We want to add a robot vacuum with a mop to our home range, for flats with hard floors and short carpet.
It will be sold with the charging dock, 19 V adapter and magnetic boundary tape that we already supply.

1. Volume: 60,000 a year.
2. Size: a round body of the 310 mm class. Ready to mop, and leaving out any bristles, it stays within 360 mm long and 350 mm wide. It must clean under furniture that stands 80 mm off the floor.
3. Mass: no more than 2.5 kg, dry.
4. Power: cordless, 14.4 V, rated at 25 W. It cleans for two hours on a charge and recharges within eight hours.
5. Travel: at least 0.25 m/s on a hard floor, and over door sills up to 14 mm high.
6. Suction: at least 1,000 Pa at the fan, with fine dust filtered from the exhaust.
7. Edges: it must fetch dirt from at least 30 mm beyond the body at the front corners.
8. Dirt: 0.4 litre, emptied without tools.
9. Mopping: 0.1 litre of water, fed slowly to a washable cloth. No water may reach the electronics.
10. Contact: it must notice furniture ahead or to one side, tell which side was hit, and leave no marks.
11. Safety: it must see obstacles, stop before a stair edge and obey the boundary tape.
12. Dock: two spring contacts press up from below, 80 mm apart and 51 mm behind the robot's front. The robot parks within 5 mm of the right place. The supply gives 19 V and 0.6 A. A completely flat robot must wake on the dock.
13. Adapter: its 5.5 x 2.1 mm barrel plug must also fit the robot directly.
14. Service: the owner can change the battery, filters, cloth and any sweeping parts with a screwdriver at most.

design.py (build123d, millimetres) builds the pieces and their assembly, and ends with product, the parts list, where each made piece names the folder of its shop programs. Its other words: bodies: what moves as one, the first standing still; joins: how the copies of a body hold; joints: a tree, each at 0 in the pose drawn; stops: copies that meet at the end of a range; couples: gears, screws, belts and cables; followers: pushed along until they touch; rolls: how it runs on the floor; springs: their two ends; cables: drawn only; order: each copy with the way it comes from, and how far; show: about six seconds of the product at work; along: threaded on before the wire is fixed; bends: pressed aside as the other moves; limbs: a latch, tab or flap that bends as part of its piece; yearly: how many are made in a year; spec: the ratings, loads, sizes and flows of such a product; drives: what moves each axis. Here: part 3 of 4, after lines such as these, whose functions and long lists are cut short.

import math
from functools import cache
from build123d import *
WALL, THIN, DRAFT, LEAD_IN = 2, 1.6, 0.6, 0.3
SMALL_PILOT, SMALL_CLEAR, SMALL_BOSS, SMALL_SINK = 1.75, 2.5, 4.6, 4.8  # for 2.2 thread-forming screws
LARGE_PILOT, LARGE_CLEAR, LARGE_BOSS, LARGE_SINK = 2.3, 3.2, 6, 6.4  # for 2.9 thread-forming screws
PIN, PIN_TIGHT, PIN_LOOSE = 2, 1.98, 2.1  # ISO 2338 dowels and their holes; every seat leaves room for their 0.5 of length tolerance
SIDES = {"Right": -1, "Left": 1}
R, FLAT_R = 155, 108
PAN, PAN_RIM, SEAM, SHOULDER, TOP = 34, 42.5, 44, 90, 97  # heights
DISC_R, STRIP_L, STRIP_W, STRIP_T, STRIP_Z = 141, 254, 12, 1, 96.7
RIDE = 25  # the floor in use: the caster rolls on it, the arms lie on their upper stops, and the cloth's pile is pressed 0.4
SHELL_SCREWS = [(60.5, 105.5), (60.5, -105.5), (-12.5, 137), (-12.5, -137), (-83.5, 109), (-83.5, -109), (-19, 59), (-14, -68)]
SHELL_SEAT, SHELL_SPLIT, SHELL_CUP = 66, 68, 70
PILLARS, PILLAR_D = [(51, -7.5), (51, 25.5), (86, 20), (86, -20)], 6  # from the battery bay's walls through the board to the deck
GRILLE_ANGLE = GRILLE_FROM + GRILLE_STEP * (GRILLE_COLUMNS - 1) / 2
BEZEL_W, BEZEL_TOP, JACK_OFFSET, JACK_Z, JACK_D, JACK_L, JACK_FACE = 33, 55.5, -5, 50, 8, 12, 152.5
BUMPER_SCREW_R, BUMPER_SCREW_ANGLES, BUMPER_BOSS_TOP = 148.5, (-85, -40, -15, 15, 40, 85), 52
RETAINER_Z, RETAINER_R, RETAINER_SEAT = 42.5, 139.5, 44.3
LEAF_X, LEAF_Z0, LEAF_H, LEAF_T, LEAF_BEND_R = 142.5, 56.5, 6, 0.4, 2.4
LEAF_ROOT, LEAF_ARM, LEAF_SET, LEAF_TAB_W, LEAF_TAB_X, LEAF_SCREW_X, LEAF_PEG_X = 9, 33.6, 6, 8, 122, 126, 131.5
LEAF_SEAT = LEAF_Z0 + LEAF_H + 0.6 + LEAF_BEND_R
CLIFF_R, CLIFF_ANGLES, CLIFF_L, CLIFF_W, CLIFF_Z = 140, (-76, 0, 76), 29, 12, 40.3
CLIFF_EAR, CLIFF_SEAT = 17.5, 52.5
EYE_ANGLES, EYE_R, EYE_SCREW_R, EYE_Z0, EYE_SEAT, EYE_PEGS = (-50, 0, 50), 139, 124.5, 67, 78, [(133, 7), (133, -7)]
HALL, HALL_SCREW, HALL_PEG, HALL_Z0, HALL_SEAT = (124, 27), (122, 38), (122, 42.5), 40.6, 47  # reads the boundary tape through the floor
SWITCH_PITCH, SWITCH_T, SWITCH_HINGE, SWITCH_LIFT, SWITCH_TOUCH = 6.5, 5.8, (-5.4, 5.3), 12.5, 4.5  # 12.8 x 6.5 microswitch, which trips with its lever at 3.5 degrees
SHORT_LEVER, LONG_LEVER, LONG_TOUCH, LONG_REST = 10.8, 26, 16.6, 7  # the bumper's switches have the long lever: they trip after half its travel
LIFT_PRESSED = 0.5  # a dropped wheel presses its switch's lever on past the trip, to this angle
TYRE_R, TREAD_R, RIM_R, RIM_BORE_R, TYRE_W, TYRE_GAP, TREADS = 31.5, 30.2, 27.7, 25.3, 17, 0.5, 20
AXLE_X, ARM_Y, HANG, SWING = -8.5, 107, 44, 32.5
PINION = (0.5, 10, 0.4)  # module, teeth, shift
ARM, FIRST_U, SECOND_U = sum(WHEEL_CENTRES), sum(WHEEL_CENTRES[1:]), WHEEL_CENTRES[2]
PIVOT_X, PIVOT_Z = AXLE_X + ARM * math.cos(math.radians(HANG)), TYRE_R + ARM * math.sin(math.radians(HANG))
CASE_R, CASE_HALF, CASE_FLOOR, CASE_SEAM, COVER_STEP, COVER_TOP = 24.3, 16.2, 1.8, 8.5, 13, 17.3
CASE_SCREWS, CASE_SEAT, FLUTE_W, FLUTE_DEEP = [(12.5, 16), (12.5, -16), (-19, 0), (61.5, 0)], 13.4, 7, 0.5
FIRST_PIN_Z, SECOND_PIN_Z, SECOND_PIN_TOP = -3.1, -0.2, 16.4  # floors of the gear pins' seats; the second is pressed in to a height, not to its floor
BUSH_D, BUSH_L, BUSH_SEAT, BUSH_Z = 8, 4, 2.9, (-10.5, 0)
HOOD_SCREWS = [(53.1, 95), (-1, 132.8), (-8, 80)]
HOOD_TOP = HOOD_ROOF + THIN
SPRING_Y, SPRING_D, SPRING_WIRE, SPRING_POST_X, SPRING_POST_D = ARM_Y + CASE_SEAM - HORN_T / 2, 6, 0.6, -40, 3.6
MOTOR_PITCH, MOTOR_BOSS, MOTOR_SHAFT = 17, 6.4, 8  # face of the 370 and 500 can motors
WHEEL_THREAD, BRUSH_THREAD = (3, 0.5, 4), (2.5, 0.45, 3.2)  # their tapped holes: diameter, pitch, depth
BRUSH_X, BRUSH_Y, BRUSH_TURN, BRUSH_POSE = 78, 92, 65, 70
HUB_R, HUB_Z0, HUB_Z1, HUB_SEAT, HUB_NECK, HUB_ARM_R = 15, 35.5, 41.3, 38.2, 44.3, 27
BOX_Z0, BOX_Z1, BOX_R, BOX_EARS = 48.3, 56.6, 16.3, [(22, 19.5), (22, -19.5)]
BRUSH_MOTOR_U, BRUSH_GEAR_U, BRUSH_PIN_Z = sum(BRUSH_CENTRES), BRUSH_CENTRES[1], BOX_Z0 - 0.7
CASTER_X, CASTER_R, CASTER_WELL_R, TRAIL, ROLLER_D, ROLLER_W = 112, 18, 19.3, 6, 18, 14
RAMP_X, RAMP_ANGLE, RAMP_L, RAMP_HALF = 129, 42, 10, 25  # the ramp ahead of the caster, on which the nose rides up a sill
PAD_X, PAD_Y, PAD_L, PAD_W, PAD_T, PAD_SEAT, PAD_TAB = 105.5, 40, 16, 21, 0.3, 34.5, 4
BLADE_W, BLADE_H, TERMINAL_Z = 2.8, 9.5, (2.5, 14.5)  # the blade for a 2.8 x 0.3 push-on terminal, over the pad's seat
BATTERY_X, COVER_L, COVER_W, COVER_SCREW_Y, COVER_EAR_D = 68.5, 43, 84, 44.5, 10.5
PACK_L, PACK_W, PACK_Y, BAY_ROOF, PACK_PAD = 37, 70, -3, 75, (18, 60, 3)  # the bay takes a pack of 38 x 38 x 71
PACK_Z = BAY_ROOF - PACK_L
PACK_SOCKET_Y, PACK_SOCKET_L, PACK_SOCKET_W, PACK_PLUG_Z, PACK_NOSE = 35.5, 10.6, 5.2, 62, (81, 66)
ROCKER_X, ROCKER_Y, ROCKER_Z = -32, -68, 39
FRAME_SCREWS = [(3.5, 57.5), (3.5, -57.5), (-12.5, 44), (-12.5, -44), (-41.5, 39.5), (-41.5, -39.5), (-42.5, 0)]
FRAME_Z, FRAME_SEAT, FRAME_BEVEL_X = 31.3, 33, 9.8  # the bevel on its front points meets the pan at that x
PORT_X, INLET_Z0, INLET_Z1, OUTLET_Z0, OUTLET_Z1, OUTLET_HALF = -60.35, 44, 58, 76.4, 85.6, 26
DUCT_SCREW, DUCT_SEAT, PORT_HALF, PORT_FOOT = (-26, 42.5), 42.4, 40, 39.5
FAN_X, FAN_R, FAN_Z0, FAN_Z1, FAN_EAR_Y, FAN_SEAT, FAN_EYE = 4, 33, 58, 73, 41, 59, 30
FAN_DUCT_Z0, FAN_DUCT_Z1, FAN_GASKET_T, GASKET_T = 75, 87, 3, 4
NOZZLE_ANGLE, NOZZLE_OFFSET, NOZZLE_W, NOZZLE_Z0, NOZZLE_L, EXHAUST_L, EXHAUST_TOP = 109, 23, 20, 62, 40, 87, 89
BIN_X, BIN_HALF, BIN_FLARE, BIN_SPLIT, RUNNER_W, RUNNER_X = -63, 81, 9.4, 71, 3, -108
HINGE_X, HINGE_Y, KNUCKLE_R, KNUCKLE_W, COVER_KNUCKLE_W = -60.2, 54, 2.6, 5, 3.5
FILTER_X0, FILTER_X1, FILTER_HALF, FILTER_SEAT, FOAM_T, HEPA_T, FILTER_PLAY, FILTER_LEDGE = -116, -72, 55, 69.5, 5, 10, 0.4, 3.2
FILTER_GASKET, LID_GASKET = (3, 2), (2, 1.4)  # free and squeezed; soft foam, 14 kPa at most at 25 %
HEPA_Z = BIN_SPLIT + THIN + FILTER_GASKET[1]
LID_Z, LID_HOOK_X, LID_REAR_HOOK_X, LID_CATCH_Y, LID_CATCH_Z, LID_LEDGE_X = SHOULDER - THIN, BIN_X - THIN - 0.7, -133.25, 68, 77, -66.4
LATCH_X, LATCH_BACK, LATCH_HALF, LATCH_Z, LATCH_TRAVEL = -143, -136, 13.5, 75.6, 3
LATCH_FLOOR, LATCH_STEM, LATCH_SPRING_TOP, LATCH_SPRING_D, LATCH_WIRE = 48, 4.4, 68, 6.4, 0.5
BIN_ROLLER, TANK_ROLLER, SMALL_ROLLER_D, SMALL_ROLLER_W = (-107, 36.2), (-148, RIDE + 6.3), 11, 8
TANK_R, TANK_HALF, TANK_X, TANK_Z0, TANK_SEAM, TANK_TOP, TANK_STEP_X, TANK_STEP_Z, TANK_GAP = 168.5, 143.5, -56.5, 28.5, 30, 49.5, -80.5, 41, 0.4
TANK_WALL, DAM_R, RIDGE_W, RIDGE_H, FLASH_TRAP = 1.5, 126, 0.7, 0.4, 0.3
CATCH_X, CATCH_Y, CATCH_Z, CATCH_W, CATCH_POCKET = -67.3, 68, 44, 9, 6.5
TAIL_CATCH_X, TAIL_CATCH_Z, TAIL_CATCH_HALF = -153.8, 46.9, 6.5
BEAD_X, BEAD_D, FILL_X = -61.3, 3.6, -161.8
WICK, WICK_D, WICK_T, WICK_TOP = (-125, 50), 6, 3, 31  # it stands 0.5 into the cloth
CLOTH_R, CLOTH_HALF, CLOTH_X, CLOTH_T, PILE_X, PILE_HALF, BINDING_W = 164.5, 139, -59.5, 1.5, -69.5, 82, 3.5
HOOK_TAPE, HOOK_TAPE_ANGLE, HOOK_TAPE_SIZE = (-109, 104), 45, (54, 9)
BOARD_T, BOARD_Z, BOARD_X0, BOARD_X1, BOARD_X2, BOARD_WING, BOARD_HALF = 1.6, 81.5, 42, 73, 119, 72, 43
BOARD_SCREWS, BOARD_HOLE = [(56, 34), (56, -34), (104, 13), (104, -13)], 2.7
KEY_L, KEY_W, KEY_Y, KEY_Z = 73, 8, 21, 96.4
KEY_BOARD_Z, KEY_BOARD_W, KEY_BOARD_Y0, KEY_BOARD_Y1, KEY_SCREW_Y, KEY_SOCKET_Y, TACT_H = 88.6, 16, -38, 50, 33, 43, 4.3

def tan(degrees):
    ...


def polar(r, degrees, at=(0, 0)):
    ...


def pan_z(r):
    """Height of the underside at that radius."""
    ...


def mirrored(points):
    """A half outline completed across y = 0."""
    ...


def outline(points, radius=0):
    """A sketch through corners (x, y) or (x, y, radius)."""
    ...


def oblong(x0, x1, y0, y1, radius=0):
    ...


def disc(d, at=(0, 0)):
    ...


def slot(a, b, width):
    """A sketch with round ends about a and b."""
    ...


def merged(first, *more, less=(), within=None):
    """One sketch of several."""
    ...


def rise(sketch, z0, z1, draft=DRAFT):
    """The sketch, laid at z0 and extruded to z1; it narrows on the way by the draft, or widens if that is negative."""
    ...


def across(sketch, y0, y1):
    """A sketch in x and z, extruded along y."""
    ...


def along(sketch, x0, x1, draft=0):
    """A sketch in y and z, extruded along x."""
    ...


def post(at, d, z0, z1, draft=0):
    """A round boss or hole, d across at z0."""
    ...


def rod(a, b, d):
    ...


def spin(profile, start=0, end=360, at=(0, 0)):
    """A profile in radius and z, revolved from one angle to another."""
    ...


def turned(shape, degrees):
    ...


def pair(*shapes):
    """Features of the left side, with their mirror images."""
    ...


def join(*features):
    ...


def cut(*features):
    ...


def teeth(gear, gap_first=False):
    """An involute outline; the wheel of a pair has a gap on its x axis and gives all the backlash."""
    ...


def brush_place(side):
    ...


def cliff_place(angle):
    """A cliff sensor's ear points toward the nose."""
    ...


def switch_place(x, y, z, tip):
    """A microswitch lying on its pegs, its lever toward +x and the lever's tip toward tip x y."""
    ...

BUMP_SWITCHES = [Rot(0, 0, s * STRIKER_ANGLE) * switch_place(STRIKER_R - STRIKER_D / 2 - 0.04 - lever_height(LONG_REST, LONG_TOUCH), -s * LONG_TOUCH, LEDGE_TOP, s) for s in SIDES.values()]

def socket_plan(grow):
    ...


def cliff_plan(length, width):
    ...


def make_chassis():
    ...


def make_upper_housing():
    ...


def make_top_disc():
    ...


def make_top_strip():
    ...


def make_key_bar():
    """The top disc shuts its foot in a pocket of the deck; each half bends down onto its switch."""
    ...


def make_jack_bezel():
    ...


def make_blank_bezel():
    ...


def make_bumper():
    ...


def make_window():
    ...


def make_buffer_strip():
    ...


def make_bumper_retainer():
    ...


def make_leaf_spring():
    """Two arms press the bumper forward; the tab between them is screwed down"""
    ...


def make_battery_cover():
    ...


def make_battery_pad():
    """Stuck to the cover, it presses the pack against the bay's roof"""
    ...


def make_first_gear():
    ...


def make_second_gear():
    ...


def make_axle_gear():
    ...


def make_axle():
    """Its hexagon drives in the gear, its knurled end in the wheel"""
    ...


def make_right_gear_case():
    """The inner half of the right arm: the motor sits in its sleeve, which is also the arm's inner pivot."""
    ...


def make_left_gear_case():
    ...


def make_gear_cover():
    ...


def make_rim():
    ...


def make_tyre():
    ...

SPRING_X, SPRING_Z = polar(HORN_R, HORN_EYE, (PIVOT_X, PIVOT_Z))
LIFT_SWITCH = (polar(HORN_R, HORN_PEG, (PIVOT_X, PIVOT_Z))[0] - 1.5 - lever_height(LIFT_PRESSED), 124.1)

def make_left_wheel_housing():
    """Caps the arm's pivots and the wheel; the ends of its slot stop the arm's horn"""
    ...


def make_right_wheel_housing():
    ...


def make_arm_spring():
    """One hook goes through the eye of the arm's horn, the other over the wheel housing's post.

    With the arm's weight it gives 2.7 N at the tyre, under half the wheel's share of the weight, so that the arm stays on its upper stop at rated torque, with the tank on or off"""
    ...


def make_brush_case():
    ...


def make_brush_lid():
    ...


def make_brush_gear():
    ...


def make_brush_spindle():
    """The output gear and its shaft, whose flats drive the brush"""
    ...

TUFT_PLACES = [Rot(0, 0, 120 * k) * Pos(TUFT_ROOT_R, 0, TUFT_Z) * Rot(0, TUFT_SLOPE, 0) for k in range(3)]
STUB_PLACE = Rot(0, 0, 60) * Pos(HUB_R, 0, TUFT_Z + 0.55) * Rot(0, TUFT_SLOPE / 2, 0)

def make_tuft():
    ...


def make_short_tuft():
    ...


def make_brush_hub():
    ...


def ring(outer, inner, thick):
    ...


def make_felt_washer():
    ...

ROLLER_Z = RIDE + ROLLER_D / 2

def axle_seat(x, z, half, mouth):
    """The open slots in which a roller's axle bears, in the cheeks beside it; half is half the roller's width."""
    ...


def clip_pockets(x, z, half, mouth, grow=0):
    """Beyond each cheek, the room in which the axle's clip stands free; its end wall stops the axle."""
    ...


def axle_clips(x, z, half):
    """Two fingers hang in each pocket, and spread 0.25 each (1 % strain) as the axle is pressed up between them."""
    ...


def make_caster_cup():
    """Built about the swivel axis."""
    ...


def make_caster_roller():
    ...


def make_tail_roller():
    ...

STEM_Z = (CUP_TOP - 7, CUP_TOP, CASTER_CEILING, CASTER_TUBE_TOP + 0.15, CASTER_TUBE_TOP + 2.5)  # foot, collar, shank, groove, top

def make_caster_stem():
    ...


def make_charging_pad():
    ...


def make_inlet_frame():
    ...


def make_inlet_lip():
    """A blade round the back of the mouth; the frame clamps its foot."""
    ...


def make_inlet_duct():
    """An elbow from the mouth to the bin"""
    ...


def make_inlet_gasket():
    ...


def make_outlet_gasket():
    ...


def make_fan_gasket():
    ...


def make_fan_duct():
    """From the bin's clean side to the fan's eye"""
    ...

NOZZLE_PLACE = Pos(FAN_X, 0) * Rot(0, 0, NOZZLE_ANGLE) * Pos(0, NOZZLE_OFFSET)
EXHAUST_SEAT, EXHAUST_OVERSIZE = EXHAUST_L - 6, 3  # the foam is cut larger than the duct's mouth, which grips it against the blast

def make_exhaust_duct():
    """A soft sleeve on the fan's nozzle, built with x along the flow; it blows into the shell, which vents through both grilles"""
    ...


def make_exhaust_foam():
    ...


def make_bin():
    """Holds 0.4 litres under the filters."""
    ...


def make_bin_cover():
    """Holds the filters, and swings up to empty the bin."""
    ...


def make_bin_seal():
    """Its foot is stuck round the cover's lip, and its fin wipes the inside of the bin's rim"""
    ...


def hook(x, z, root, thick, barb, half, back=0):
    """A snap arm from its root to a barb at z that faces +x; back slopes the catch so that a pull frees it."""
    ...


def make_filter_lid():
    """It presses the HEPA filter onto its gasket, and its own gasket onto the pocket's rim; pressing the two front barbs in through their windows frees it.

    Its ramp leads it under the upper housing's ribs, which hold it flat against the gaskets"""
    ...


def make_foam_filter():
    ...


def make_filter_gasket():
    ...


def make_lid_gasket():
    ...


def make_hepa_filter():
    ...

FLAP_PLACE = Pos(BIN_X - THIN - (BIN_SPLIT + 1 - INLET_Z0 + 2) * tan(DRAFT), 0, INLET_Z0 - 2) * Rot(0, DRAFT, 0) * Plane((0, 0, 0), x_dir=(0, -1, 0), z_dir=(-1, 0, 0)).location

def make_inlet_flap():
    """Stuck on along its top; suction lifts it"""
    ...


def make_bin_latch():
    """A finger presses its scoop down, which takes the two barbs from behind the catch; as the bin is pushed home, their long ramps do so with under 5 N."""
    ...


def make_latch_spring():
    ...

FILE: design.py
def tank_plan(inset, front):
    with BuildSketch(mode=Mode.PRIVATE) as plan:
        Circle(TANK_R - inset)
        add(oblong(-200, front, inset - TANK_HALF, TANK_HALF - inset), mode=Mode.INTERSECT)
        fillet([v for v in plan.vertices() if v.X < -70 and abs(v.Y) > 100], 40 - inset)
    return plan.face()


def robot_room(grow):
    """The underside and rear wall of the robot, grown by that much."""
    r = R + grow
    return spin([(0, PAN - grow), (FLAT_R, PAN - grow), (r, pan_z(r) - grow), (r + 0.2 * (grow < 1) - 0.25 * (grow > 1), 60), (0, 60)])


def tank_step(grow):
    return across(outline([(TANK_STEP_X - 1.5 - grow, 60), (TANK_STEP_X - grow, TANK_STEP_Z - grow, 2 + grow), (-40, TANK_STEP_Z - 1.5 - grow), (-40, 60)]), -160, 160)


def fill_plan(length, width):
    return Pos(FILL_X, 0) * cliff_plan(length, width)


def flap_plan(gap):
    return merged(disc(2 * (TANK_R + 2)), less=[disc(2 * (R + 2 - gap))], within=oblong(-200, -100, -21 - gap, 21 + gap))


def barb_window(top):
    """A hook's barb is moulded through this"""
    return rise(oblong(CATCH_X - 0.15, CATCH_X + 2, CATCH_Y - CATCH_W / 2 - 0.5, CATCH_Y + CATCH_W / 2 + 0.5), 30, top, 0)


def bead_groove():
    """Grips the bead along the cloth's front edge."""
    x0, x1 = BEAD_X - BEAD_D / 2 + 0.1, BEAD_X + BEAD_D / 2 - 0.1
    return across(outline([(x0, 25), (x1, 25), (x1, TANK_Z0 + BEAD_D, 1.6), (x0, TANK_Z0 + BEAD_D, 1.6)]), -150, 150)

@cache
def make_tank():
    wall, rib, back = TANK_WALL, BEAD_X - BEAD_D / 2 + 0.1, CATCH_X - CATCH_POCKET + 0.1
    with BuildPart() as room:
        add(rise(tank_plan(wall, rib - wall), TANK_SEAM - 1, TANK_TOP - wall, 1.5))
        cut(robot_room(TANK_GAP + wall), tank_step(wall), spin([(DAM_R - wall, 20), (DAM_R, 20), (DAM_R + 0.2, 40), (DAM_R - wall - 0.2, 40)], 100, 260),
            rise(flap_plan(wall), TANK_TOP - wall - 1.2, 60, 0))
    with BuildPart() as horns:  # cored out over the bead
        add(rise(oblong(rib + 0.1, rib + BEAD_D - 0.3, wall + 0.3 - TANK_HALF, TANK_HALF - wall - 0.3), TANK_Z0, TANK_TOP))
        cut(robot_room(TANK_GAP + wall), tank_step(wall))
    with BuildPart() as tank:
        add(rise(tank_plan(0, TANK_X), TANK_SEAM, TANK_TOP, 1.5))
        fillet([e for e in tank.edges().group_by(Axis.Z)[-1] if e.center().X < TANK_X - 2], 2)
        # The front edge carries a ramp, on which the tail rides up a sill; towards the sides it rises past the flat of the pan
        tip = TANK_X - 1.5 + (PAN + 1 - TANK_Z0) / tan(RAMP_ANGLE)
        join(across(outline([(TANK_X, TANK_SEAM), (TANK_X - 1.5, TANK_Z0), (rib + BEAD_D - 0.2, TANK_Z0), (rib + BEAD_D - 0.2, TANK_SEAM)]), -TANK_HALF, TANK_HALF),
             across(outline([(TANK_X - 1.5, TANK_Z0), (tip, PAN + 1), (tip - 2.2, PAN + 1), (TANK_X - 3.7, TANK_Z0)]), -TANK_HALF, TANK_HALF))
        cut(robot_room(TANK_GAP), tank_step(0))
        cut(*room.solids(), bead_groove(), *horns.solids())
        cut(rise(flap_plan(0.2), TANK_TOP - 1.2, 60, 0), rise(fill_plan(18, 5.6), 44, 60, 0), rise(oblong(BIN_ROLLER[0] - 6.5, BIN_ROLLER[0] + 6.5, -6, 6, 1), 30, 40, 0))
        join(*pair(Pos(0, CATCH_Y) * hook(CATCH_X, CATCH_Z + 0.6, PAN - 1, 1.5, 0.85, CATCH_W / 2, 0.7)))
        # A lip hangs the tail on the bin, and two ribs take the cloth's drag off the hooks
        join(along(oblong(-TAIL_CATCH_HALF, TAIL_CATCH_HALF, TAIL_CATCH_Z, TAIL_CATCH_Z + 1.4), -R - 1, TAIL_CATCH_X),
             *pair(across(outline([(back, PAN - 1), (back, PAN), (back + 0.7, PAN + 4), (back + 1.8, PAN + 4), (back + 2, PAN - 1)]), CATCH_Y - 5.6, CATCH_Y + 5.6)))
        cut(*pair(barb_window(PAN)))
    return tank.part


def water_plan(inset):
    """The tank's wet seam, so far inside the middle of its walls."""
    middle = TANK_WALL / 2
    return merged(tank_plan(middle + inset, BEAD_X - BEAD_D / 2 + 0.1 - middle - inset), less=[disc(2 * (DAM_R - middle + inset))])


def wick_seat():
    return post(WICK, WICK_D - 0.4, TANK_Z0, WICK_TOP, 1)


def tape_plan(side, gap=0):
    length, width = HOOK_TAPE_SIZE
    return Pos(HOOK_TAPE[0], side * HOOK_TAPE[1]) * Rot(0, 0, side * HOOK_TAPE_ANGLE) * slot(((width - length) / 2, 0), ((length - width) / 2, 0), width + 2 * gap)


def weld_ridge():
    """The energy director: a 60 degree ridge under the middle of every wet wall"""
    return rise(water_plan(-RIDGE_W / 2), TANK_SEAM, TANK_SEAM + RIDGE_H, 30) - rise(water_plan(RIDGE_W / 2), TANK_SEAM, TANK_SEAM + RIDGE_H, -30)


@cache
def make_tank_base():
    """Drawn as moulded: its ridge melts into the tank's walls as the two are welded ultrasonically."""
    rear, (roller_x, roller_z), axle = BEAD_X - BEAD_D / 2 + 0.1, TANK_ROLLER, (*TANK_ROLLER, SMALL_ROLLER_W / 2)

    def arch(grow, half, foot):
        r = SMALL_ROLLER_D / 2 + 0.6 + grow
        return across(merged(disc(2 * r, TANK_ROLLER), oblong(-170, -130, foot, roller_z)), -10, 10) & rise(oblong(roller_x - r - 0.1, roller_x + r + 0.1, -half, half), foot, 45)

    with BuildPart() as base:
        add(rise(tank_plan(0, rear), TANK_Z0, TANK_SEAM, 0))
        # A tongue that locates the halves and traps the flash, the roller's dome, the wicks' sleeves, and pads over the hook tapes
        join(weld_ridge(), rise(merged(water_plan(TANK_WALL / 2 + FLASH_TRAP), less=[water_plan(TANK_WALL / 2 + 1.5)]), TANK_SEAM - 1, TANK_SEAM + 1.5, 0),
             arch(1.3, SMALL_ROLLER_W / 2 + 1.8, TANK_SEAM - 1), *clip_pockets(*axle, TANK_SEAM - 1, 1.3), *pair(post(WICK, WICK_D + 2.6, TANK_SEAM - 1, WICK_TOP + 1.4, 1), rise(tape_plan(1, 1.5), TANK_SEAM - 1, TANK_SEAM + 1, 0)))
        cut(arch(0, SMALL_ROLLER_W / 2 + 0.4, TANK_Z0 - 1), axle_seat(*axle, TANK_Z0 - 1), *clip_pockets(*axle, TANK_Z0 - 1), *pair(wick_seat(), rise(tape_plan(1, 0.3), 20, TANK_Z0 + 1, 0)))
        join(*axle_clips(*axle))
        cut(*pair(rise(oblong(WICK[0] - 0.6, WICK[0] + 0.6, WICK[1] - 6, WICK[1] + 6), TANK_SEAM, 40, -1)))  # slots down to the floor, so that the tank drains dry
    return base.part


@cache
def make_fill_plug():
    with BuildPart() as plug:
        add(rise(merged(disc(2 * TANK_R), less=[disc(2 * (R + 2))], within=oblong(-200, -100, -21, 21)), TANK_TOP - 1.2, TANK_TOP, 0))
        fillet(plug.edges().filter_by(Axis.Z), 2)
        with BuildPart(mode=Mode.PRIVATE) as bead:  # snaps under the hole's edge and seals against it
            add(rise(fill_plan(18.8, 6.4), TANK_TOP - 3.8, TANK_TOP - 2, 0))
            chamfer(bead.edges().filter_by(Plane.XY), 0.3)
        join(rise(fill_plan(18, 5.6), TANK_TOP - 1, TANK_TOP - 5, 0), bead.part)
        cut(rise(fill_plan(15, 2.6), TANK_TOP - 6, TANK_TOP - 1.5, 0), post((FILL_X, 0), 1.3, 40, 60))  # air enters here as the water seeps out
    return plug.part


@cache
def make_wick():
    with BuildPart() as wick:
        Cylinder(WICK_D / 2, WICK_T, align=(Align.CENTER, Align.CENTER, Align.MIN))
    return wick.part


def cloth_plan(inset=0, front=CLOTH_X, half=CLOTH_HALF):
    with BuildSketch(mode=Mode.PRIVATE) as plan:
        Circle(CLOTH_R - inset)
        add(oblong(-200, front, inset - half, half - inset), mode=Mode.INTERSECT)
        add(outline(mirrored([(-131 + 1.2 * inset, 0, 20 + inset), (-180 + 1.2 * inset, 75)])), mode=Mode.SUBTRACT)  # clear of the roller
        fillet([v for v in plan.vertices() if v.X < -150], 35 - inset)
        if half == CLOTH_HALF:
            fillet([v for v in plan.vertices() if v.X < -70 and abs(v.Y) > 130], 35 - inset)
    return plan.face()


@cache
def make_cloth():
    with BuildPart() as cloth:
        add(rise(cloth_plan(), 0, CLOTH_T, 0))
    return cloth.part


@cache
def make_cloth_pile():
    with BuildPart() as pile:
        add(rise(cloth_plan(BINDING_W + 0.2, PILE_X, PILE_HALF + BINDING_W), 0, TANK_Z0 - CLOTH_T - RIDE, 0))
    return pile.part


@cache
def make_cloth_hem():
    with BuildPart() as hem:
        add(rise(oblong(PILE_X + 0.2, CLOTH_X, -CLOTH_HALF, CLOTH_HALF, 0.5), 0, 0.5, 0))
    return hem.part


@cache
def make_cloth_binding():
    """Sewn along the cloth's curved edge."""
    with BuildPart() as binding:
        add(rise(merged(cloth_plan(0, PILE_X + 0.2), less=[cloth_plan(BINDING_W)]), 0, 0.5, 0))
    return binding.part


def board_outline():
    return mirrored([(BOARD_X2, BOARD_HALF, 4), (BOARD_X1, BOARD_HALF, 1.5), (BOARD_X1, BOARD_WING, 2), (BOARD_X0, BOARD_WING, 2)])


@cache
def make_main_board():
    with BuildPart() as board:
        with BuildSketch():
            add(outline(board_outline()))
            with Locations(*BOARD_SCREWS):
                Circle(BOARD_HOLE / 2, mode=Mode.SUBTRACT)
            with Locations(*PILLARS):
                Circle(PILLAR_D / 2 + 0.5, mode=Mode.SUBTRACT)
        extrude(amount=BOARD_T)
    return board.part


def key_board_outline():
    return [(x, y, 1.5) for x, y in ((-KEY_BOARD_W / 2, KEY_BOARD_Y0), (KEY_BOARD_W / 2, KEY_BOARD_Y0), (KEY_BOARD_W / 2, KEY_BOARD_Y1), (-KEY_BOARD_W / 2, KEY_BOARD_Y1))]


@cache
def make_key_board():
    with BuildPart() as board:
        with BuildSketch():
            add(outline(key_board_outline()))
            with Locations((0, KEY_SCREW_Y), (0, -KEY_SCREW_Y)):
                Circle(BOARD_HOLE / 2, mode=Mode.SUBTRACT)
        extrude(amount=BOARD_T)
    return board.part


# Bought parts


def pan_screw(d, length, head, high, point):
    with BuildPart(mode=Mode.PRIVATE) as screw:
        add(spin([(0, -length), (0.1 * d if point > 1 else 0.38 * d, -length), (d / 2, point - length), (d / 2, 0), (head / 2, 0), (head / 2, 0.5 * high), (head / 3, high), (0, high)]))
        cut(*[turned(across(outline([(-0.27 * head, high + 0.1), (-0.08 * head, 0.3 * high), (0.08 * head, 0.3 * high), (0.27 * head, high + 0.1)]), -0.06 * head, 0.06 * head), a) for a in (0, 90)])
    return screw.part


@cache
def make_small_screw(length):
    return pan_screw(2.2, length, 4.2, 1.83, 1.76)


@cache
def make_large_screw(length):
    return pan_screw(2.9, length, 5.5, 2.41, 2.32)


@cache
def make_wheel_motor_screw():
    return pan_screw(3, 5, 5.6, 2.4, 0.36)


@cache
def make_brush_motor_screw():
    return pan_screw(2.5, 4, 5, 2.1, 0.3)


@cache
def make_dowel(length):
    with BuildPart() as dowel:
        Cylinder(PIN / 2, length, align=(Align.CENTER, Align.CENTER, Align.MIN))
        chamfer(dowel.edges().filter_by(GeomType.CIRCLE), 0.2)
    return dowel.part


@cache
def make_grooved_pin():
    length, over, head, high, tip = 8, 2.15, 3.5, 1.2, 0.6  # ISO 8746
    with BuildPart() as pin:
        with BuildSketch():
            Circle(PIN / 2)
            for side in (-17, 17):
                with PolarLocations(over / 2 - 0.07 * PIN, 3, start_angle=side - 90):
                    Circle(0.07 * PIN)
            with PolarLocations(PIN / 2, 3, start_angle=-90):
                Rectangle(0.2 * PIN, 0.2 * PIN, rotation=45, mode=Mode.SUBTRACT)
        extrude(amount=tip - length)
        with Locations((0, 0, tip / 2 - length)):
            Cone(0.38 * PIN, 0.49 * PIN, tip)
        with BuildSketch(Plane.XZ):
            with BuildLine():
                TangentArc((0, high), (head / 2, 0), tangent=(1, 0))
                Polyline((head / 2, 0), (0, 0), (0, high))
            make_face()
        revolve(axis=Axis.Z)
    return pin.part


@cache
def make_latch_washer():
    return ring(6, 2.7, 0.5)


@cache
def make_clip():
    with BuildPart() as clip:
        add(ring(7, 3.2, 0.6))
        cut(rise(outline(mirrored([(0, 1.3), (1, 1.3), (4, 2.2)])), -1, 1, 0))
    return clip.part


@cache
def make_bush():
    with BuildPart() as bush:
        add(ring(BUSH_D, 4, BUSH_L))
        chamfer(bush.edges().filter_by(GeomType.CIRCLE), 0.2)
    return bush.part


@cache
def make_pinion():
    with BuildPart() as pinion:
        add(rise(teeth(PINION), 2.2, 6.1, 0))
        cut(post((0, 0), 2, 0, 8))
    return pinion.part


def can_motor(d, length, thread):
    """Its face lies on z = 0, and the shaft points to +z."""
    with BuildPart(mode=Mode.PRIVATE) as can:
        add(spin([(1.02, 1.6), (MOTOR_BOSS / 2, 1.6), (MOTOR_BOSS / 2, 0), (d / 2, 0, 0.9), (d / 2, 2.5 - length), (d / 2 - 0.5, 2.5 - length), (d / 2 - 0.5, -length), (1.02, -length)]))
        join(*[rise(oblong(-1.2, 1.2, s * 0.36 * d - 0.2, s * 0.36 * d + 0.2), -length, -length - 2.5, 0) for s in (-1, 1)])  # terminals
        cut(*[post((s * MOTOR_PITCH / 2, 0), thread[0], 1, -thread[2]) for s in (-1, 1)])
    return can.part


WHEEL_MOTOR, BRUSH_MOTOR = (24.4, 30.8), (32, 19.5)


@cache
def make_wheel_motor():
    return can_motor(*WHEEL_MOTOR, WHEEL_THREAD)


@cache
def make_wheel_rotor():
    tail = -WHEEL_MOTOR[1] - 4.6
    with BuildPart() as rotor:
        join(post((0, 0), 2, MOTOR_SHAFT, tail), post((0, 0), 12, tail, tail - 2.5))  # the encoder's magnet
    return rotor.part


@cache
def make_encoder_board():
    top = -WHEEL_MOTOR[1] - 2.5
    with BuildPart() as board:
        add(rise(merged(disc(23), less=[disc(4)]), top, top - 1.2, 0))
        join(*[turned(rise(oblong(6.8, 8.4, -2, 2), top - 1.2, top - 4.4, 0), a) for a in (60, 120)], rise(oblong(-4.5, 4.5, -10.5, -7), top - 1.2, top - 5.5, 0))  # Hall switches, socket
    return board.part


@cache
def make_brush_motor():
    return can_motor(*BRUSH_MOTOR, BRUSH_THREAD)


@cache
def make_brush_rotor():
    with BuildPart() as rotor:
        add(post((0, 0), 2, MOTOR_SHAFT, 0.5 - BRUSH_MOTOR[1]))
    return rotor.part


FAN_BOARD_Z = FAN_Z0 - 10


@cache
def make_fan():
    """Built about its shaft."""
    nozzle = lambda inset, end: turned(rise(oblong(0, end, NOZZLE_OFFSET - NOZZLE_W / 2 + inset, NOZZLE_OFFSET + NOZZLE_W / 2 - inset - 0.01), NOZZLE_Z0 + inset, FAN_Z1 - inset, 0), NOZZLE_ANGLE)
    with BuildPart() as fan:
        add(spin([(0, FAN_Z0), (FAN_R, FAN_Z0, 4), (FAN_R, FAN_Z1, 3), (0, FAN_Z1)]))
        join(nozzle(0, NOZZLE_L), rise(oblong(-2, 2, -FAN_EAR_Y, FAN_EAR_Y), FAN_SEAT + 3, FAN_Z1 - 3, 0), *pair(post((0, FAN_EAR_Y), 7, FAN_SEAT, FAN_Z1)),
             post((0, 0), 28, FAN_BOARD_Z + 1.2, FAN_Z0), rise(oblong(-17, 24, -17, 17, 5), FAN_BOARD_Z, FAN_BOARD_Z + 1.2, 0), rise(oblong(18, 23, -5, 5), FAN_BOARD_Z + 1.2, FAN_BOARD_Z + 5.5, 0))
        cut(spin([(0, FAN_Z0 + 1.4), (FAN_R - 1.4, FAN_Z0 + 1.4, 2.6), (FAN_R - 1.4, FAN_Z1 - 1.4, 1.6), (0, FAN_Z1 - 1.4)]), nozzle(1.5, NOZZLE_L + 1), post((0, 0), FAN_EYE, FAN_Z1 - 3, FAN_Z1 + 1),
            post((0, 0), 3.04, FAN_BOARD_Z + 2, FAN_Z0 + 2), *pair(post((0, FAN_EAR_Y), LARGE_CLEAR, 50, 80)))
    return fan.part


@cache
def make_impeller():
    z0, z1 = FAN_Z0 + 2.2, FAN_Z1 - 2.2
    with BuildPart() as impeller:
        add(spin([(0, FAN_BOARD_Z + 2.1), (1.5, FAN_BOARD_Z + 2.1), (1.5, z0), (25, z0), (25, z0 + 1), (8, z0 + 1), (2, z0 + 6), (0, z0 + 6)]))
        join(*[turned(rise(outline([polar(12, 0), polar(19, 26), polar(24.8, 40), polar(24.8, 43), polar(18.6, 29.5), polar(11.6, 5)]), z0 + 0.5, z1, 0), 40 * k) for k in range(9)])
    return impeller.part


@cache
def make_battery_pack():
    """Four 18650 cells, two by two, in a sleeve; the leads leave by a nose at one end."""
    x, z = PACK_NOSE[0] - BATTERY_X, PACK_NOSE[1] - PACK_Z
    with BuildPart() as pack:
        add(across(oblong(-PACK_L / 2, PACK_L / 2, 0, PACK_L, 9.2), -PACK_W / 2, PACK_W / 2))
        join(across(oblong(x - 3.4, x + 3.4, z, z + 6, 0.5), PACK_W / 2, PACK_W / 2 + 5.6))
    return pack.part


@cache
def make_battery_plug():
    with BuildPart() as body:
        add(rise(socket_plan(-0.8), PACK_PLUG_Z, BAY_ROOF - 2, 0))
    return body.part


@cache
def make_battery_socket():
    """Snaps into the bay's roof with its mouth downward."""
    top, x = BAY_ROOF + WALL, PACK_SOCKET_L / 2
    with BuildPart() as body:
        add(rise(socket_plan(0), PACK_PLUG_Z + 5, top, 0))
        join(rise(socket_plan(1), top, top + 3.2, 0), *[turned(across(outline([(x, BAY_ROOF - 0.05), (x + 0.6, BAY_ROOF - 0.05), (x, BAY_ROOF - 3)]), -1.5, 1.5), a) for a in (0, 180)])
        cut(rise(socket_plan(-0.78), PACK_PLUG_Z, BAY_ROOF - 2, 0))
    return body.part


@cache
def make_cliff_sensor():
    foot = CLIFF_Z + 1.5
    with BuildPart() as sensor:
        add(rise(cliff_plan(CLIFF_L - 4, CLIFF_W - 4), foot, CLIFF_SEAT + 2, 0))
        join(rise(cliff_plan(22, 5.2), CLIFF_Z + 0.3, foot, 0), rise(slot((0, 8), (0, CLIFF_EAR), 5), CLIFF_SEAT, CLIFF_SEAT + 1.6, 0))
        cut(post((0, CLIFF_EAR), SMALL_CLEAR, 50, 60), *pair(post((0, 5), 4, CLIFF_Z, CLIFF_Z + 1.2)))
    return sensor.part


@cache
def make_obstacle_sensor():
    middle = (EYE_Z0 + EYE_SEAT) / 2 - 1
    with BuildPart() as sensor:
        add(rise(oblong(EYE_R - 10, EYE_R, -10, 10, 1), EYE_Z0, EYE_SEAT - 0.2, 0))
        join(rise(slot((EYE_SCREW_R, 0), (EYE_R - 9, 0), 6), EYE_SEAT - THIN, EYE_SEAT, 0), *[rod((EYE_R - 1, y, middle), (EYE_R + 2.5, y, middle), 5) for y in (-6.2, 0, 6.2)])
        cut(post((EYE_SCREW_R, 0), SMALL_CLEAR, 70, 80), *[post(p, 2.1, EYE_SEAT - 3, EYE_SEAT) for p in EYE_PEGS])
    return sensor.part


@cache
def make_boundary_sensor():
    """Its Hall element lies at the bottom."""
    (x, y), top = HALL, HALL_SEAT + THIN
    with BuildPart() as sensor:
        add(rise(oblong(x - 4, x + 4, y - 5, y + 6, 1), HALL_Z0, top, 0))
        join(rise(slot((HALL_SCREW[0], y + 4), HALL_PEG, 5), HALL_SEAT, top, 0))
        cut(post(HALL_SCREW, SMALL_CLEAR, HALL_SEAT - 1, top + 1), post(HALL_PEG, 2, HALL_SEAT - 1, top + 1))
    return sensor.part


@cache
def make_pad_terminal():
    """Built on the pad's seat, round its blade."""
    y = -PAD_W / 2
    with BuildPart() as terminal:
        add(rise(oblong(-2.1, 2.1, y - 1.2, y + 1.2, 0.5), *TERMINAL_Z, 0))
        cut(rise(oblong(-BLADE_W / 2, BLADE_W / 2, y - PAD_T / 2 + 0.02, y + PAD_T / 2 - 0.02), 0, BLADE_H, 0))
    return terminal.part


@cache
def make_jack():
    """For a 5.5 x 2.1 barrel plug; built with z out of its mouth."""
    with BuildPart() as jack:
        add(spin([(0, -JACK_L), (JACK_D / 2, -JACK_L), (JACK_D / 2, 0), (3, 0), (3, -9.5), (1, -9.5), (1, -1.2, 0.8), (0, -1.2)]))
        join(*[rise(oblong(s * 2.2 - 0.2, s * 2.2 + 0.2, -1.2, 1.2), -JACK_L, -JACK_L - 3.5, 0) for s in (-1, 1)])
    return jack.part


@cache
def make_switch_case():
    with BuildPart() as case:
        add(rise(oblong(-6.4, 6.4, -1.5, 5, 0.4), 0, SWITCH_T, 0))
        join(*[rise(oblong(x - 0.25, x + 0.25, -5, -1.5), SWITCH_T / 2 - 0.6, SWITCH_T / 2 + 0.6, 0) for x in (-5.08, 0, 5.08)])
        cut(*[post((s * SWITCH_PITCH / 2, 0), 2, -1, 7) for s in (-1, 1)], rise(oblong(-2.75, -0.25, 2.2, 6), SWITCH_T / 2 - 0.85, SWITCH_T / 2 + 0.85, 0),
            post(SWITCH_HINGE, 1.3, SWITCH_T / 2 - 1.7, SWITCH_T / 2 + 1.7))
    return case.part


@cache
def make_switch_lever(length):
    z0, z1 = SWITCH_T / 2 - 1.6, SWITCH_T / 2 + 1.6
    with BuildPart() as lever:
        join(post(SWITCH_HINGE, 1.2, z0, z1), Pos(*SWITCH_HINGE) * Rot(0, 0, SWITCH_LIFT) * rise(oblong(0, length, -0.15, 0.15), z0, z1, 0), rod((-1.5, 4, SWITCH_T / 2), (-1.5, 6.08, SWITCH_T / 2), 1.6))
    return lever.part


@cache
def make_main_switch():
    """Its rim seats on z = 0, and the rocker faces +z."""
    with BuildPart() as housing:
        add(rise(oblong(-10.5, 10.5, -7.5, 7.5, 1), 0, 2, 0))
        chamfer(housing.edges().group_by(Axis.Z)[-1], 0.5)
        join(rise(oblong(-9.45, 9.45, -6.35, 6.35), 0, -12.5, 0), *[turned(across(outline([(9.4, -1.4), (10.15, -2.9), (9.4, -8)]), -2.9, 2.9), a) for a in (0, 180)],
             *[rise(oblong(x - 0.4, x + 0.4, -2.4, 2.4), -12.5, -20, 0) for x in (0, 7)])
        cut(rise(oblong(-8.45, 8.45, -5.65, 5.65), -4.6, 3, 0), rod((0, -6.1, 1), (0, 6.1, 1), 1.3))
    return housing.part


@cache
def make_main_rocker():
    """Tipped to on."""
    r, top = 8.3, 1.3
    with BuildPart() as level:
        add(across(merged(disc(2 * r), within=outline([(0, top), (r, top + r * tan(10)), (r, -2), (-r, -2), (-r, top + r * tan(10))])), -5.5, 5.5))
        join(rod((0, -6.05, 0), (0, 6.05, 0), 1.2))
    with BuildPart() as rocker:
        with Locations(Location((0, 0, 1), (0, 10, 0))):
            add(level.part)
    return rocker.part


@cache
def make_key_switch():
    with BuildPart() as body:
        add(rise(oblong(-3, 3, -3, 3), 0, 3.5, 0))
        join(*[rise(oblong(-4.5, 4.5, y - 0.35, y + 0.35), 0, 0.3, 0) for y in (-2.25, 2.25)])
        cut(post((0, 0), 3.7, 2.2, 4))
    return body.part


@cache
def make_key_button():
    with BuildPart() as button:
        add(post((0, 0), 3.5, 2.7, TACT_H))
    return button.part


@cache
def make_tape():
    with BuildPart() as tape:
        with BuildSketch():
            SlotOverall(*HOOK_TAPE_SIZE)
        extrude(amount=0.5)
    return tape.part


@cache
def make_bead():
    with BuildPart() as bead:
        Cylinder(BEAD_D / 2, 2 * CLOTH_HALF)
    return bead.part


# Places
UP, DOWN, FORE, AFT = [0, 0, 1], [0, 0, -1], [1, 0, 0], [-1, 0, 0]
FLIP, LYING = Rot(180, 0, 0), Rot(-90, 0, 0)
ARMS = [Plane((AXLE_X, s * ARM_Y, TYRE_R), x_dir=(PIVOT_X - AXLE_X, 0, PIVOT_Z - TYRE_R), z_dir=(0, s, 0)).location for s in SIDES.values()]
BOXES = [brush_place(s) for s in SIDES.values()]
HUBS = [Pos(BRUSH_X, s * BRUSH_Y) * Rot(0, 0, s * BRUSH_POSE) for s in SIDES.values()]
WHEEL_SHAFTS = [arm * Pos(ARM, 0) for arm in ARMS]
BRUSH_SHAFTS = [box * Pos(BRUSH_MOTOR_U, 0, BOX_Z1 + THIN) * FLIP for box in BOXES]
CLIFFS = [cliff_place(a) for a in CLIFF_ANGLES]
EYES = [Rot(0, 0, a) for a in EYE_ANGLES]
PORT = Plane((PORT_X, 0, 0), x_dir=(0, -1, 0), z_dir=(-1, 0, 0)).location
ROCKER = Plane((ROCKER_X, ROCKER_Y, ROCKER_Z), x_dir=(0, 1, 0), z_dir=(0, 0, -1)).location
JACK = Rot(0, 0, -GRILLE_ANGLE) * Plane.YZ.offset(JACK_FACE).location * Pos(JACK_OFFSET, JACK_Z)
TAPES = [Pos(HOOK_TAPE[0], s * HOOK_TAPE[1], TANK_Z0) * Rot(0, 0, s * HOOK_TAPE_ANGLE) for s in SIDES.values()]
KEYS = [Pos(0, s * KEY_Y, KEY_BOARD_Z + BOARD_T) for s in SIDES.values()]
PRESSED, RESTING = (Pos(*SWITCH_HINGE) * Rot(0, 0, angle - SWITCH_LIFT) * Pos(-SWITCH_HINGE[0], -SWITCH_HINGE[1]) for angle in (LIFT_PRESSED, LONG_REST))
PADS = [Pos(PAD_X, s * PAD_Y, PAD_SEAT) * Rot(0, 0, 90 - 90 * s) for s in SIDES.values()]  # the blades stand inboard
LIFT_SWITCHES = [switch_place(LIFT_SWITCH[0], s * LIFT_SWITCH[1], HOOD_TOP, -s) for s in SIDES.values()]

# The main board's keyed sockets: the mouth on the board's edge, and the way it faces
SOCKETS = {"Jack": (BOARD_X0, -39, 180), "Main switch": (BOARD_X0 - 2.3, -29.5, 180), "Fan": (BOARD_X0, -18.5, 180), "Battery": (BOARD_X0 - 2.3, 14, 180), "Keys": (BOARD_X0, 37, 180),
           "Pads": (BOARD_X2, -33, 0), "Front cliff": (BOARD_X2, -21, 0), "Front eye": (BOARD_X2, 21, 0), "Boundary": (BOARD_X2, 33, 0)}
for side, s in SIDES.items():
    SOCKETS |= {f"{side} wheel": (BOARD_X0, s * 52, 180), f"{side} lift": (49, s * BOARD_WING, s * 90), f"{side} cliff": (64, s * BOARD_WING, s * 90),
                f"{side} brush": (BOARD_X1, s * 56, 0), f"{side} eye": (85, s * BOARD_HALF, s * 90), f"{side} bump": (104, s * BOARD_HALF, s * 90)}

if __name__ == "__main__":
    assembly = Compound(children=[
        Pos() * make_chassis(),  # Chassis-1
        Pos() * make_upper_housing(),  # Upper housing-1
        Pos() * make_top_disc(),  # Top disc-1
        Pos(0, 0, STRIP_Z) * make_top_strip(),  # Top strip-1
        Pos() * make_key_bar(),  # Key bar-1
        Rot(0, 0, -GRILLE_ANGLE) * make_jack_bezel(),  # Jack bezel-1
        Rot(0, 0, GRILLE_ANGLE) * make_blank_bezel(),  # Blank bezel-1
        JACK * make_jack(),  # Jack-1
        *[Pos(*p, SHELL_SEAT) * FLIP * make_large_screw(9.5) for p in SHELL_SCREWS],  # Shell screw
        Pos() * make_bumper(),  # Bumper-1
        Pos() * make_window(),  # Window-1
        Pos() * make_buffer_strip(),  # Buffer strip-1
        Pos() * make_bumper_retainer(),  # Bumper retainer-1
        *[Pos(*polar(BUMPER_SCREW_R, a), RETAINER_SEAT) * FLIP * make_small_screw(6.5) for a in BUMPER_SCREW_ANGLES],  # Bumper screw
        Pos() * make_leaf_spring(),  # Leaf spring-1
        Pos(LEAF_SCREW_X, 0, LEAF_SEAT + LEAF_T) * make_small_screw(6.5),  # Leaf screw-1
        *[place * make_switch_case() for place in LIFT_SWITCHES],  # Microswitch
        *[place * PRESSED * make_switch_lever(SHORT_LEVER) for place in LIFT_SWITCHES],  # Microswitch lever
        *[place * make_switch_case() for place in BUMP_SWITCHES],  # Bumper switch
        *[place * RESTING * make_switch_lever(LONG_LEVER) for place in BUMP_SWITCHES],  # Bumper switch lever
        Pos() * make_boundary_sensor(),  # Boundary sensor-1
        Pos(*HALL_SCREW, HALL_SEAT + THIN) * make_small_screw(6.5),  # Boundary screw-1
        *[place * make_cliff_sensor() for place in CLIFFS],  # Cliff sensor
        *[place * Pos(0, CLIFF_EAR, CLIFF_SEAT + 1.6) * make_small_screw(6.5) for place in CLIFFS],  # Cliff screw
        *[place * make_obstacle_sensor() for place in EYES],  # Obstacle sensor
        *[place * Pos(EYE_SCREW_R, 0, EYE_SEAT - THIN) * FLIP * make_small_screw(6.5) for place in EYES],  # Sensor screw
        ARMS[0] * make_right_gear_case(),  # Right gear case-1
        ARMS[1] * make_left_gear_case(),  # Left gear case-1
        *[arm * make_gear_cover() for arm in ARMS],  # Gear cover
        *[arm * Pos(*p, CASE_SEAT) * make_small_screw(9.5) for arm in ARMS for p in CASE_SCREWS],  # Case screw
        *[shaft * Rot(0, 0, 90) * make_wheel_motor() for shaft in WHEEL_SHAFTS],  # Wheel motor
        *[shaft * make_wheel_rotor() for shaft in WHEEL_SHAFTS],  # Wheel rotor
        *[shaft * Rot(0, 0, 90) * make_encoder_board() for shaft in WHEEL_SHAFTS],  # Encoder board
        *[shaft * make_pinion() for shaft in WHEEL_SHAFTS],  # Wheel pinion
        *[shaft * Pos(0, s * MOTOR_PITCH / 2, CASE_FLOOR) * make_wheel_motor_screw() for shaft in WHEEL_SHAFTS for s in (-1, 1)],  # Wheel motor screw
        *[shaft * Pos(0, s * MOTOR_PITCH / 2, THIN) * make_brush_motor_screw() for shaft in BRUSH_SHAFTS for s in (-1, 1)],  # Brush motor screw
        *[arm * Pos(FIRST_U, 0, FIRST_PIN_Z) * make_dowel(18) for arm in ARMS],  # First gear pin
        *[arm * Pos(SECOND_U, 0, SECOND_PIN_TOP) * FLIP * make_dowel(16) for arm in ARMS],  # Second gear pin
        *[arm * Pos(FIRST_U, 0) * make_first_gear() for arm in ARMS],  # First gear
        *[arm * Pos(SECOND_U, 0) * make_second_gear() for arm in ARMS],  # Second gear
        *[arm * make_axle_gear() for arm in ARMS],  # Axle gear
        *[arm * make_axle() for arm in ARMS],  # Axle
        *[arm * Pos(0, 0, z) * make_bush() for arm in ARMS for z in BUSH_Z],  # Bush
        *[arm * make_rim() for arm in ARMS],  # Rim
        *[arm * make_tyre() for arm in ARMS],  # Tyre
        Pos() * make_right_wheel_housing(),  # Right wheel housing-1
        Pos() * make_left_wheel_housing(),  # Left wheel housing-1
        *[Pos(x, s * y, PIVOT_Z + 2.5) * make_large_screw(9.5) for s in SIDES.values() for x, y in HOOD_SCREWS],  # Housing screw

        *[Plane((SPRING_X, s * SPRING_Y, SPRING_Z), x_dir=(0, s, 0), z_dir=AFT).location * make_arm_spring() for s in SIDES.values()],  # Arm spring
        *[box * make_brush_case() for box in BOXES],  # Brush case
        *[box * make_brush_lid() for box in BOXES],  # Brush lid
        *[shaft * Rot(0, 0, 90) * make_brush_motor() for shaft in BRUSH_SHAFTS],  # Brush motor
        *[shaft * make_brush_rotor() for shaft in BRUSH_SHAFTS],  # Brush rotor
        *[shaft * make_pinion() for shaft in BRUSH_SHAFTS],  # Brush pinion
        *[box * Pos(BRUSH_GEAR_U, 0, BRUSH_PIN_Z) * make_dowel(10) for box in BOXES],  # Brush pin
        *[box * Pos(BRUSH_GEAR_U, 0) * make_brush_gear() for box in BOXES],  # Brush gear
        *[hub * make_brush_spindle() for hub in HUBS],  # Brush spindle
        *[box * Pos(*p, BOX_Z1 + THIN) * make_large_screw(16) for box in BOXES for p in BOX_EARS],  # Gearbox screw
        *[hub * Pos(0, 0, HUB_NECK) * make_felt_washer() for hub in HUBS],  # Felt washer
        *[hub * make_brush_hub() for hub in HUBS],  # Brush hub
        *[hub * place * make_tuft() for hub in HUBS for place in TUFT_PLACES],  # Tuft
        *[hub * STUB_PLACE * make_short_tuft() for hub in HUBS],  # Short tuft
        *[hub * Pos(0, 0, HUB_SEAT) * FLIP * make_large_screw(9.5) for hub in HUBS],  # Brush screw
        Pos(CASTER_X, 0) * make_caster_cup(),  # Caster cup-1
        Pos(CASTER_X, 0) * make_caster_stem(),  # Caster stem-1
        Pos(CASTER_X, 0, STEM_Z[3] + 0.02) * make_clip(),  # Caster clip-1
        Pos(CASTER_X - TRAIL, 0, ROLLER_Z) * LYING * make_caster_roller(),  # Caster roller-1
        Pos(CASTER_X - TRAIL, -12, ROLLER_Z) * LYING * make_dowel(24),  # Caster axle-1
        *[place * make_charging_pad() for place in PADS],  # Charging pad
        *[place * make_pad_terminal() for place in PADS],  # Pad terminal
        Pos(BATTERY_X, PACK_Y, PACK_Z) * make_battery_pack(),  # Battery pack-1
        Pos(BATTERY_X, PACK_SOCKET_Y) * make_battery_plug(),  # Battery plug-1
        Pos(BATTERY_X, PACK_SOCKET_Y) * make_battery_socket(),  # Battery socket-1
        Pos() * make_battery_cover(),  # Battery cover-1
        Pos(BATTERY_X, PACK_Y, PAN + WALL) * make_battery_pad(),  # Battery pad-1
        *[Pos(BATTERY_X, s * COVER_SCREW_Y, PAN + 0.8) * FLIP * make_large_screw(9.5) for s in SIDES.values()],  # Battery screw
        ROCKER * make_main_switch(),  # Main switch-1
        ROCKER * make_main_rocker(),  # Main rocker-1
        Pos(0, 0, BOARD_Z) * make_main_board(),  # Main board-1
        *[Pos(*p, BOARD_Z + BOARD_T) * make_small_screw(6.5) for p in BOARD_SCREWS],  # Board screw
        Pos(0, 0, KEY_BOARD_Z) * make_key_board(),  # Key board-1
        *[place * make_key_switch() for place in KEYS],  # Key switch
        *[place * make_key_button() for place in KEYS],  # Key button
        *[Pos(0, s * KEY_SCREW_Y, KEY_BOARD_Z) * FLIP * make_small_screw(6.5) for s in SIDES.values()],  # Key board screw
        Pos() * make_inlet_frame(),  # Inlet frame-1
        Pos() * make_inlet_lip(),  # Inlet lip-1
        *[Pos(*p, FRAME_SEAT) * FLIP * make_small_screw(6.5) for p in FRAME_SCREWS],  # Frame screw
        Pos() * make_inlet_duct(),  # Inlet duct-1
        *[Pos(DUCT_SCREW[0], s * DUCT_SCREW[1], DUCT_SEAT + WALL) * make_small_screw(6.5) for s in SIDES.values()],  # Duct screw
        PORT * make_inlet_gasket(),  # Inlet gasket-1
        PORT * make_outlet_gasket(),  # Outlet gasket-1
        Pos(FAN_X, 0) * make_fan(),  # Fan-1
        Pos(FAN_X, 0) * make_impeller(),  # Impeller-1
        Pos(FAN_X, 0, FAN_Z1) * make_fan_gasket(),  # Fan gasket-1
        Pos() * make_fan_duct(),  # Fan duct-1
        *[Pos(FAN_X, s * FAN_EAR_Y, FAN_DUCT_Z0 + WALL) * make_large_screw(25) for s in SIDES.values()],  # Fan screw
        NOZZLE_PLACE * make_exhaust_duct(),  # Exhaust duct-1
        NOZZLE_PLACE * Plane.YZ.offset(EXHAUST_SEAT).location * Pos(0, (NOZZLE_Z0 + EXHAUST_TOP) / 2) * make_exhaust_foam(),  # Exhaust foam-1
        Pos() * make_bin(),  # Bin-1
        Pos() * make_bin_cover(),  # Bin cover-1
        Pos() * make_bin_seal(),  # Bin seal-1
        *[Pos(HINGE_X, s * (HINGE_Y + COVER_KNUCKLE_W + 0.3), BIN_SPLIT) * Rot(-90 * s, 0, 0) * make_grooved_pin() for s in SIDES.values()],  # Hinge pin
        Pos() * make_filter_lid(),  # Filter lid-1
        Pos(0, 0, FILTER_SEAT) * make_foam_filter(),  # Foam filter-1
        Pos(0, 0, BIN_SPLIT + THIN) * make_filter_gasket(),  # Filter gasket-1
        Pos(0, 0, HEPA_Z) * make_hepa_filter(),  # HEPA filter-1
        Pos(0, 0, LID_Z - LID_GASKET[0]) * make_lid_gasket(),  # Lid gasket-1
        FLAP_PLACE * make_inlet_flap(),  # Inlet flap-1
        Pos() * make_bin_latch(),  # Bin latch-1
        Pos(LATCH_X, 0, LATCH_FLOOR + WALL) * make_latch_spring(),  # Latch spring-1
        Pos(LATCH_X, 0, LATCH_FLOOR - 0.5) * make_latch_washer(),  # Latch washer-1
        Pos(LATCH_X, 0, LATCH_FLOOR - 0.5) * FLIP * make_small_screw(6.5),  # Latch screw-1
        *[Pos(x, 0, z) * LYING * make_tail_roller() for x, z in (BIN_ROLLER, TANK_ROLLER)],  # Tail roller
        *[Pos(x, -9, z) * LYING * make_dowel(18) for x, z in (BIN_ROLLER, TANK_ROLLER)],  # Roller axle
        Pos() * make_tank(),  # Tank-1
        Pos() * make_tank_base(),  # Tank base-1
        Pos() * make_fill_plug(),  # Fill plug-1
        *[Pos(WICK[0], s * WICK[1], WICK_TOP - WICK_T) * make_wick() for s in SIDES.values()],  # Wick
        *[place * Pos(0, 0, 0.5) * make_tape() for place in TAPES],  # Hook tape
        *[place * make_tape() for place in TAPES],  # Loop tape
        Pos(0, 0, TANK_Z0 - CLOTH_T) * make_cloth(),  # Cloth-1
        Pos(0, 0, RIDE) * make_cloth_pile(),  # Cloth pile-1
        Pos(0, 0, TANK_Z0 - CLOTH_T - 0.5) * make_cloth_hem(),  # Cloth hem-1
        Pos(0, 0, TANK_Z0 - CLOTH_T - 0.5) * make_cloth_binding(),  # Cloth binding-1
        Pos(BEAD_X, 0, TANK_Z0 + BEAD_D / 2) * LYING * make_bead(),  # Cloth bead-1
    ])


def made(name, material, finish, **more):
    return name, {"folder": name.lower().replace(" ", "_"), "material": material, "finish": finish, **more}


def bought(name, what, **more):
    return name, {"bought": what, **more}


def copies(name, *numbers):
    return [f"{name}-{n}" for n in numbers]


def first(name, count):
    return copies(name, *range(1, count + 1))


def put(names, way=None, travel=40, **more):
    return {"put": [names] if isinstance(names, str) else names, **({"from": way, "travel": travel} if way else {}), **more}


def hinge(name, on, at, axis, **more):
    return {"name": name, "type": "hinge", "on": on, "moves": name, "at": list(at), "axis": list(axis), **more}


def slide(name, on, at, axis, travel, **more):
    return {"name": name, "type": "slide", "on": on, "moves": name, "at": list(at), "axis": axis, "range": [0, travel], **more}


def motor_threads(d, pitch, depth):
    return [{"male": False, "d": d, "pitch": pitch, "from": [s * MOTOR_PITCH / 2, 0, 0], "to": [s * MOTOR_PITCH / 2, 0, -depth]} for s in (-1, 1)]


def ratio(stages):
    return math.prod(-large[1] / small[1] for small, large in stages)


WHITE, BLACK, FROSTED = "#eeeeec plastic", "black plastic", "#d0d0d0 frosted clear plastic"  # bin and tank are of the clear grade of ABS, and the window passes infrared
WHEEL_MOTOR_NAME = "brushed DC motor 370, 12 V, 6000 rpm, 2.5 mN m, stall 18 mN m at 1.2 A, with Hall encoder and brass pinion, module 0.5, 10 teeth"
BRUSH_MOTOR_NAME = "brushed DC motor 500, 12 V, 6000 rpm, 1.2 mN m, stall 6 mN m at 0.5 A, with brass pinion, module 0.5, 10 teeth"
FAN_NAME = "brushless DC fan motor with its driver and 66 mm centrifugal blower, 14.4 V 12 W, 15000 rpm, 1300 Pa"
PACK_NAME = "lithium-ion battery pack 14.4 V 3500 mAh, 4 x 18650, with protection board, thermistor and 3-pole plug"
SWITCH_NAME = "lever microswitch 12.8 x 5.8 with solder tags, 1 A"
LONG_SWITCH_NAME = "microswitch 12.8 x 5.8 with 26 mm spring lever and solder tags, 1 A"
ROCKER_NAME = "rectangular rocker switch 21 x 15, cut-out 19.2 x 13, 1-pole, 6 A"
KEY_NAME = "tactile switch 6 x 6 x 4.3, surface mount, 1.6 N"
TAPE_NAME = "hook-and-loop tape 9 mm, self-adhesive hook side"

PIECES = dict([
    *[made(name, "ABS", WHITE) for name in ("Chassis", "Upper housing", "Top disc", "Bumper", "Bumper retainer", "Battery cover", "Inlet frame", "Bin cover", "Filter lid",
                                            "Right gear case", "Left gear case", "Gear cover", "Blank bezel")],
    *[made(name, "ABS", BLACK) for name in ("Right wheel housing", "Left wheel housing", "Brush case", "Brush lid", "Fan duct")],
    made("Inlet duct", "ABS", "#d8d8d6 plastic"), made("Rim", "ABS", "#d4d4d2 plastic"), made("Top strip", "ABS", "#b4b4b6 plastic"), made("Key bar", "PC", "#d6d6d8 plastic"),
    made("Jack bezel", "ABS", "#262626 plastic"), made("Window", "PC", "#0c0c0e plastic"), made("Buffer strip", "rubber EPDM", "#c2c2c0 rubber"),
    made("Leaf spring", "stainless spring steel 301", "stainless steel", flexible=True),
    *[made(name, "acetal (POM)", "white plastic") for name in ("First gear", "Axle gear", "Brush spindle", "Bin latch", "Tail roller")],
    *[made(name, "PA6", "#e8e2cf plastic") for name in ("Second gear", "Brush gear")],
    *[made(name, "cold-heading steel C10C", "nickel") for name in ("Axle", "Caster stem")],
    made("Tyre", "rubber NR", "black rubber"), made("Arm spring", "spring steel", "steel"), made("Latch spring", "stainless steel 304", "stainless steel"),
    made("Brush hub", "PP", WHITE), made("Felt washer", "felt", "grey felt"), made("Caster cup", "acetal (POM)", BLACK), made("Caster roller", "PA6", BLACK),
    made("Charging pad", "brass C260", "nickel", set=True), made("Main board", "FR4", "green"), made("Key board", "FR4", "green"),
    made("Inlet lip", "rubber EPDM", "black rubber"), made("Inlet flap", "rubber EPDM", "grey rubber"), made("Bin seal", "rubber EPDM", "grey rubber"), made("Exhaust duct", "TPE", "#3a3a3c rubber"),
    *[made(name, "foam", "black foam") for name in ("Inlet gasket", "Outlet gasket", "Fan gasket", "Exhaust foam", "Foam filter", "Filter gasket", "Lid gasket", "Battery pad")],
    made("Bin", "ABS", "#9c9c9e frosted plastic"), made("Tank", "ABS", FROSTED), made("Tank base", "ABS", FROSTED), made("Fill plug", "silicone", "#dededc rubber"),
    made("Wick", "felt", "white felt"), made("Cloth", "fabric", "#858585 fabric"), made("Cloth pile", "fabric", "#9a9a9a fabric"), made("Cloth hem", "fabric", "#6e6e6e fabric"),
    *[bought(name, "TAPPING 2.2x6.5") for name in ("Bumper screw", "Leaf screw", "Cliff screw", "Sensor screw", "Board screw", "Key board screw", "Frame screw", "Duct screw", "Latch screw", "Boundary screw")],
    *[bought(name, "TAPPING 2.9x9.5") for name in ("Shell screw", "Housing screw", "Brush screw", "Battery screw")],
    bought("Case screw", "TAPPING 2.2x9.5"), bought("Gearbox screw", "TAPPING 2.9x16"), bought("Fan screw", "TAPPING 2.9x25"),
    bought("Wheel motor screw", "ISO7045 M3x5"), bought("Brush motor screw", "ISO7045 M2.5x4"),  # both go in with thread-locking lacquer
    bought("First gear pin", "ISO2338 2x18"), bought("Second gear pin", "ISO2338 2x16"), bought("Brush pin", "ISO2338 2x10"),
    bought("Hinge pin", "grooved pin 2 x 8, round head, steel, ISO 8746", material="mild steel", finish="zinc steel", grams=0.25),
    bought("Caster axle", "ISO2338 2x24"), bought("Roller axle", "ISO2338 2x18"),
    bought("Latch washer", "ISO7089 M2.5"), bought("Caster clip", "DIN6799 3.2"),
    bought("Bush", "sintered bronze bush 4 x 8 x 4", material="sintered bronze SINT-A50, oil-soaked", finish="bronze", grams=1),
    *[bought(name, motor, material="brass", finish="brass", grams=0.6) for name, motor in (("Wheel pinion", WHEEL_MOTOR_NAME), ("Brush pinion", BRUSH_MOTOR_NAME))],
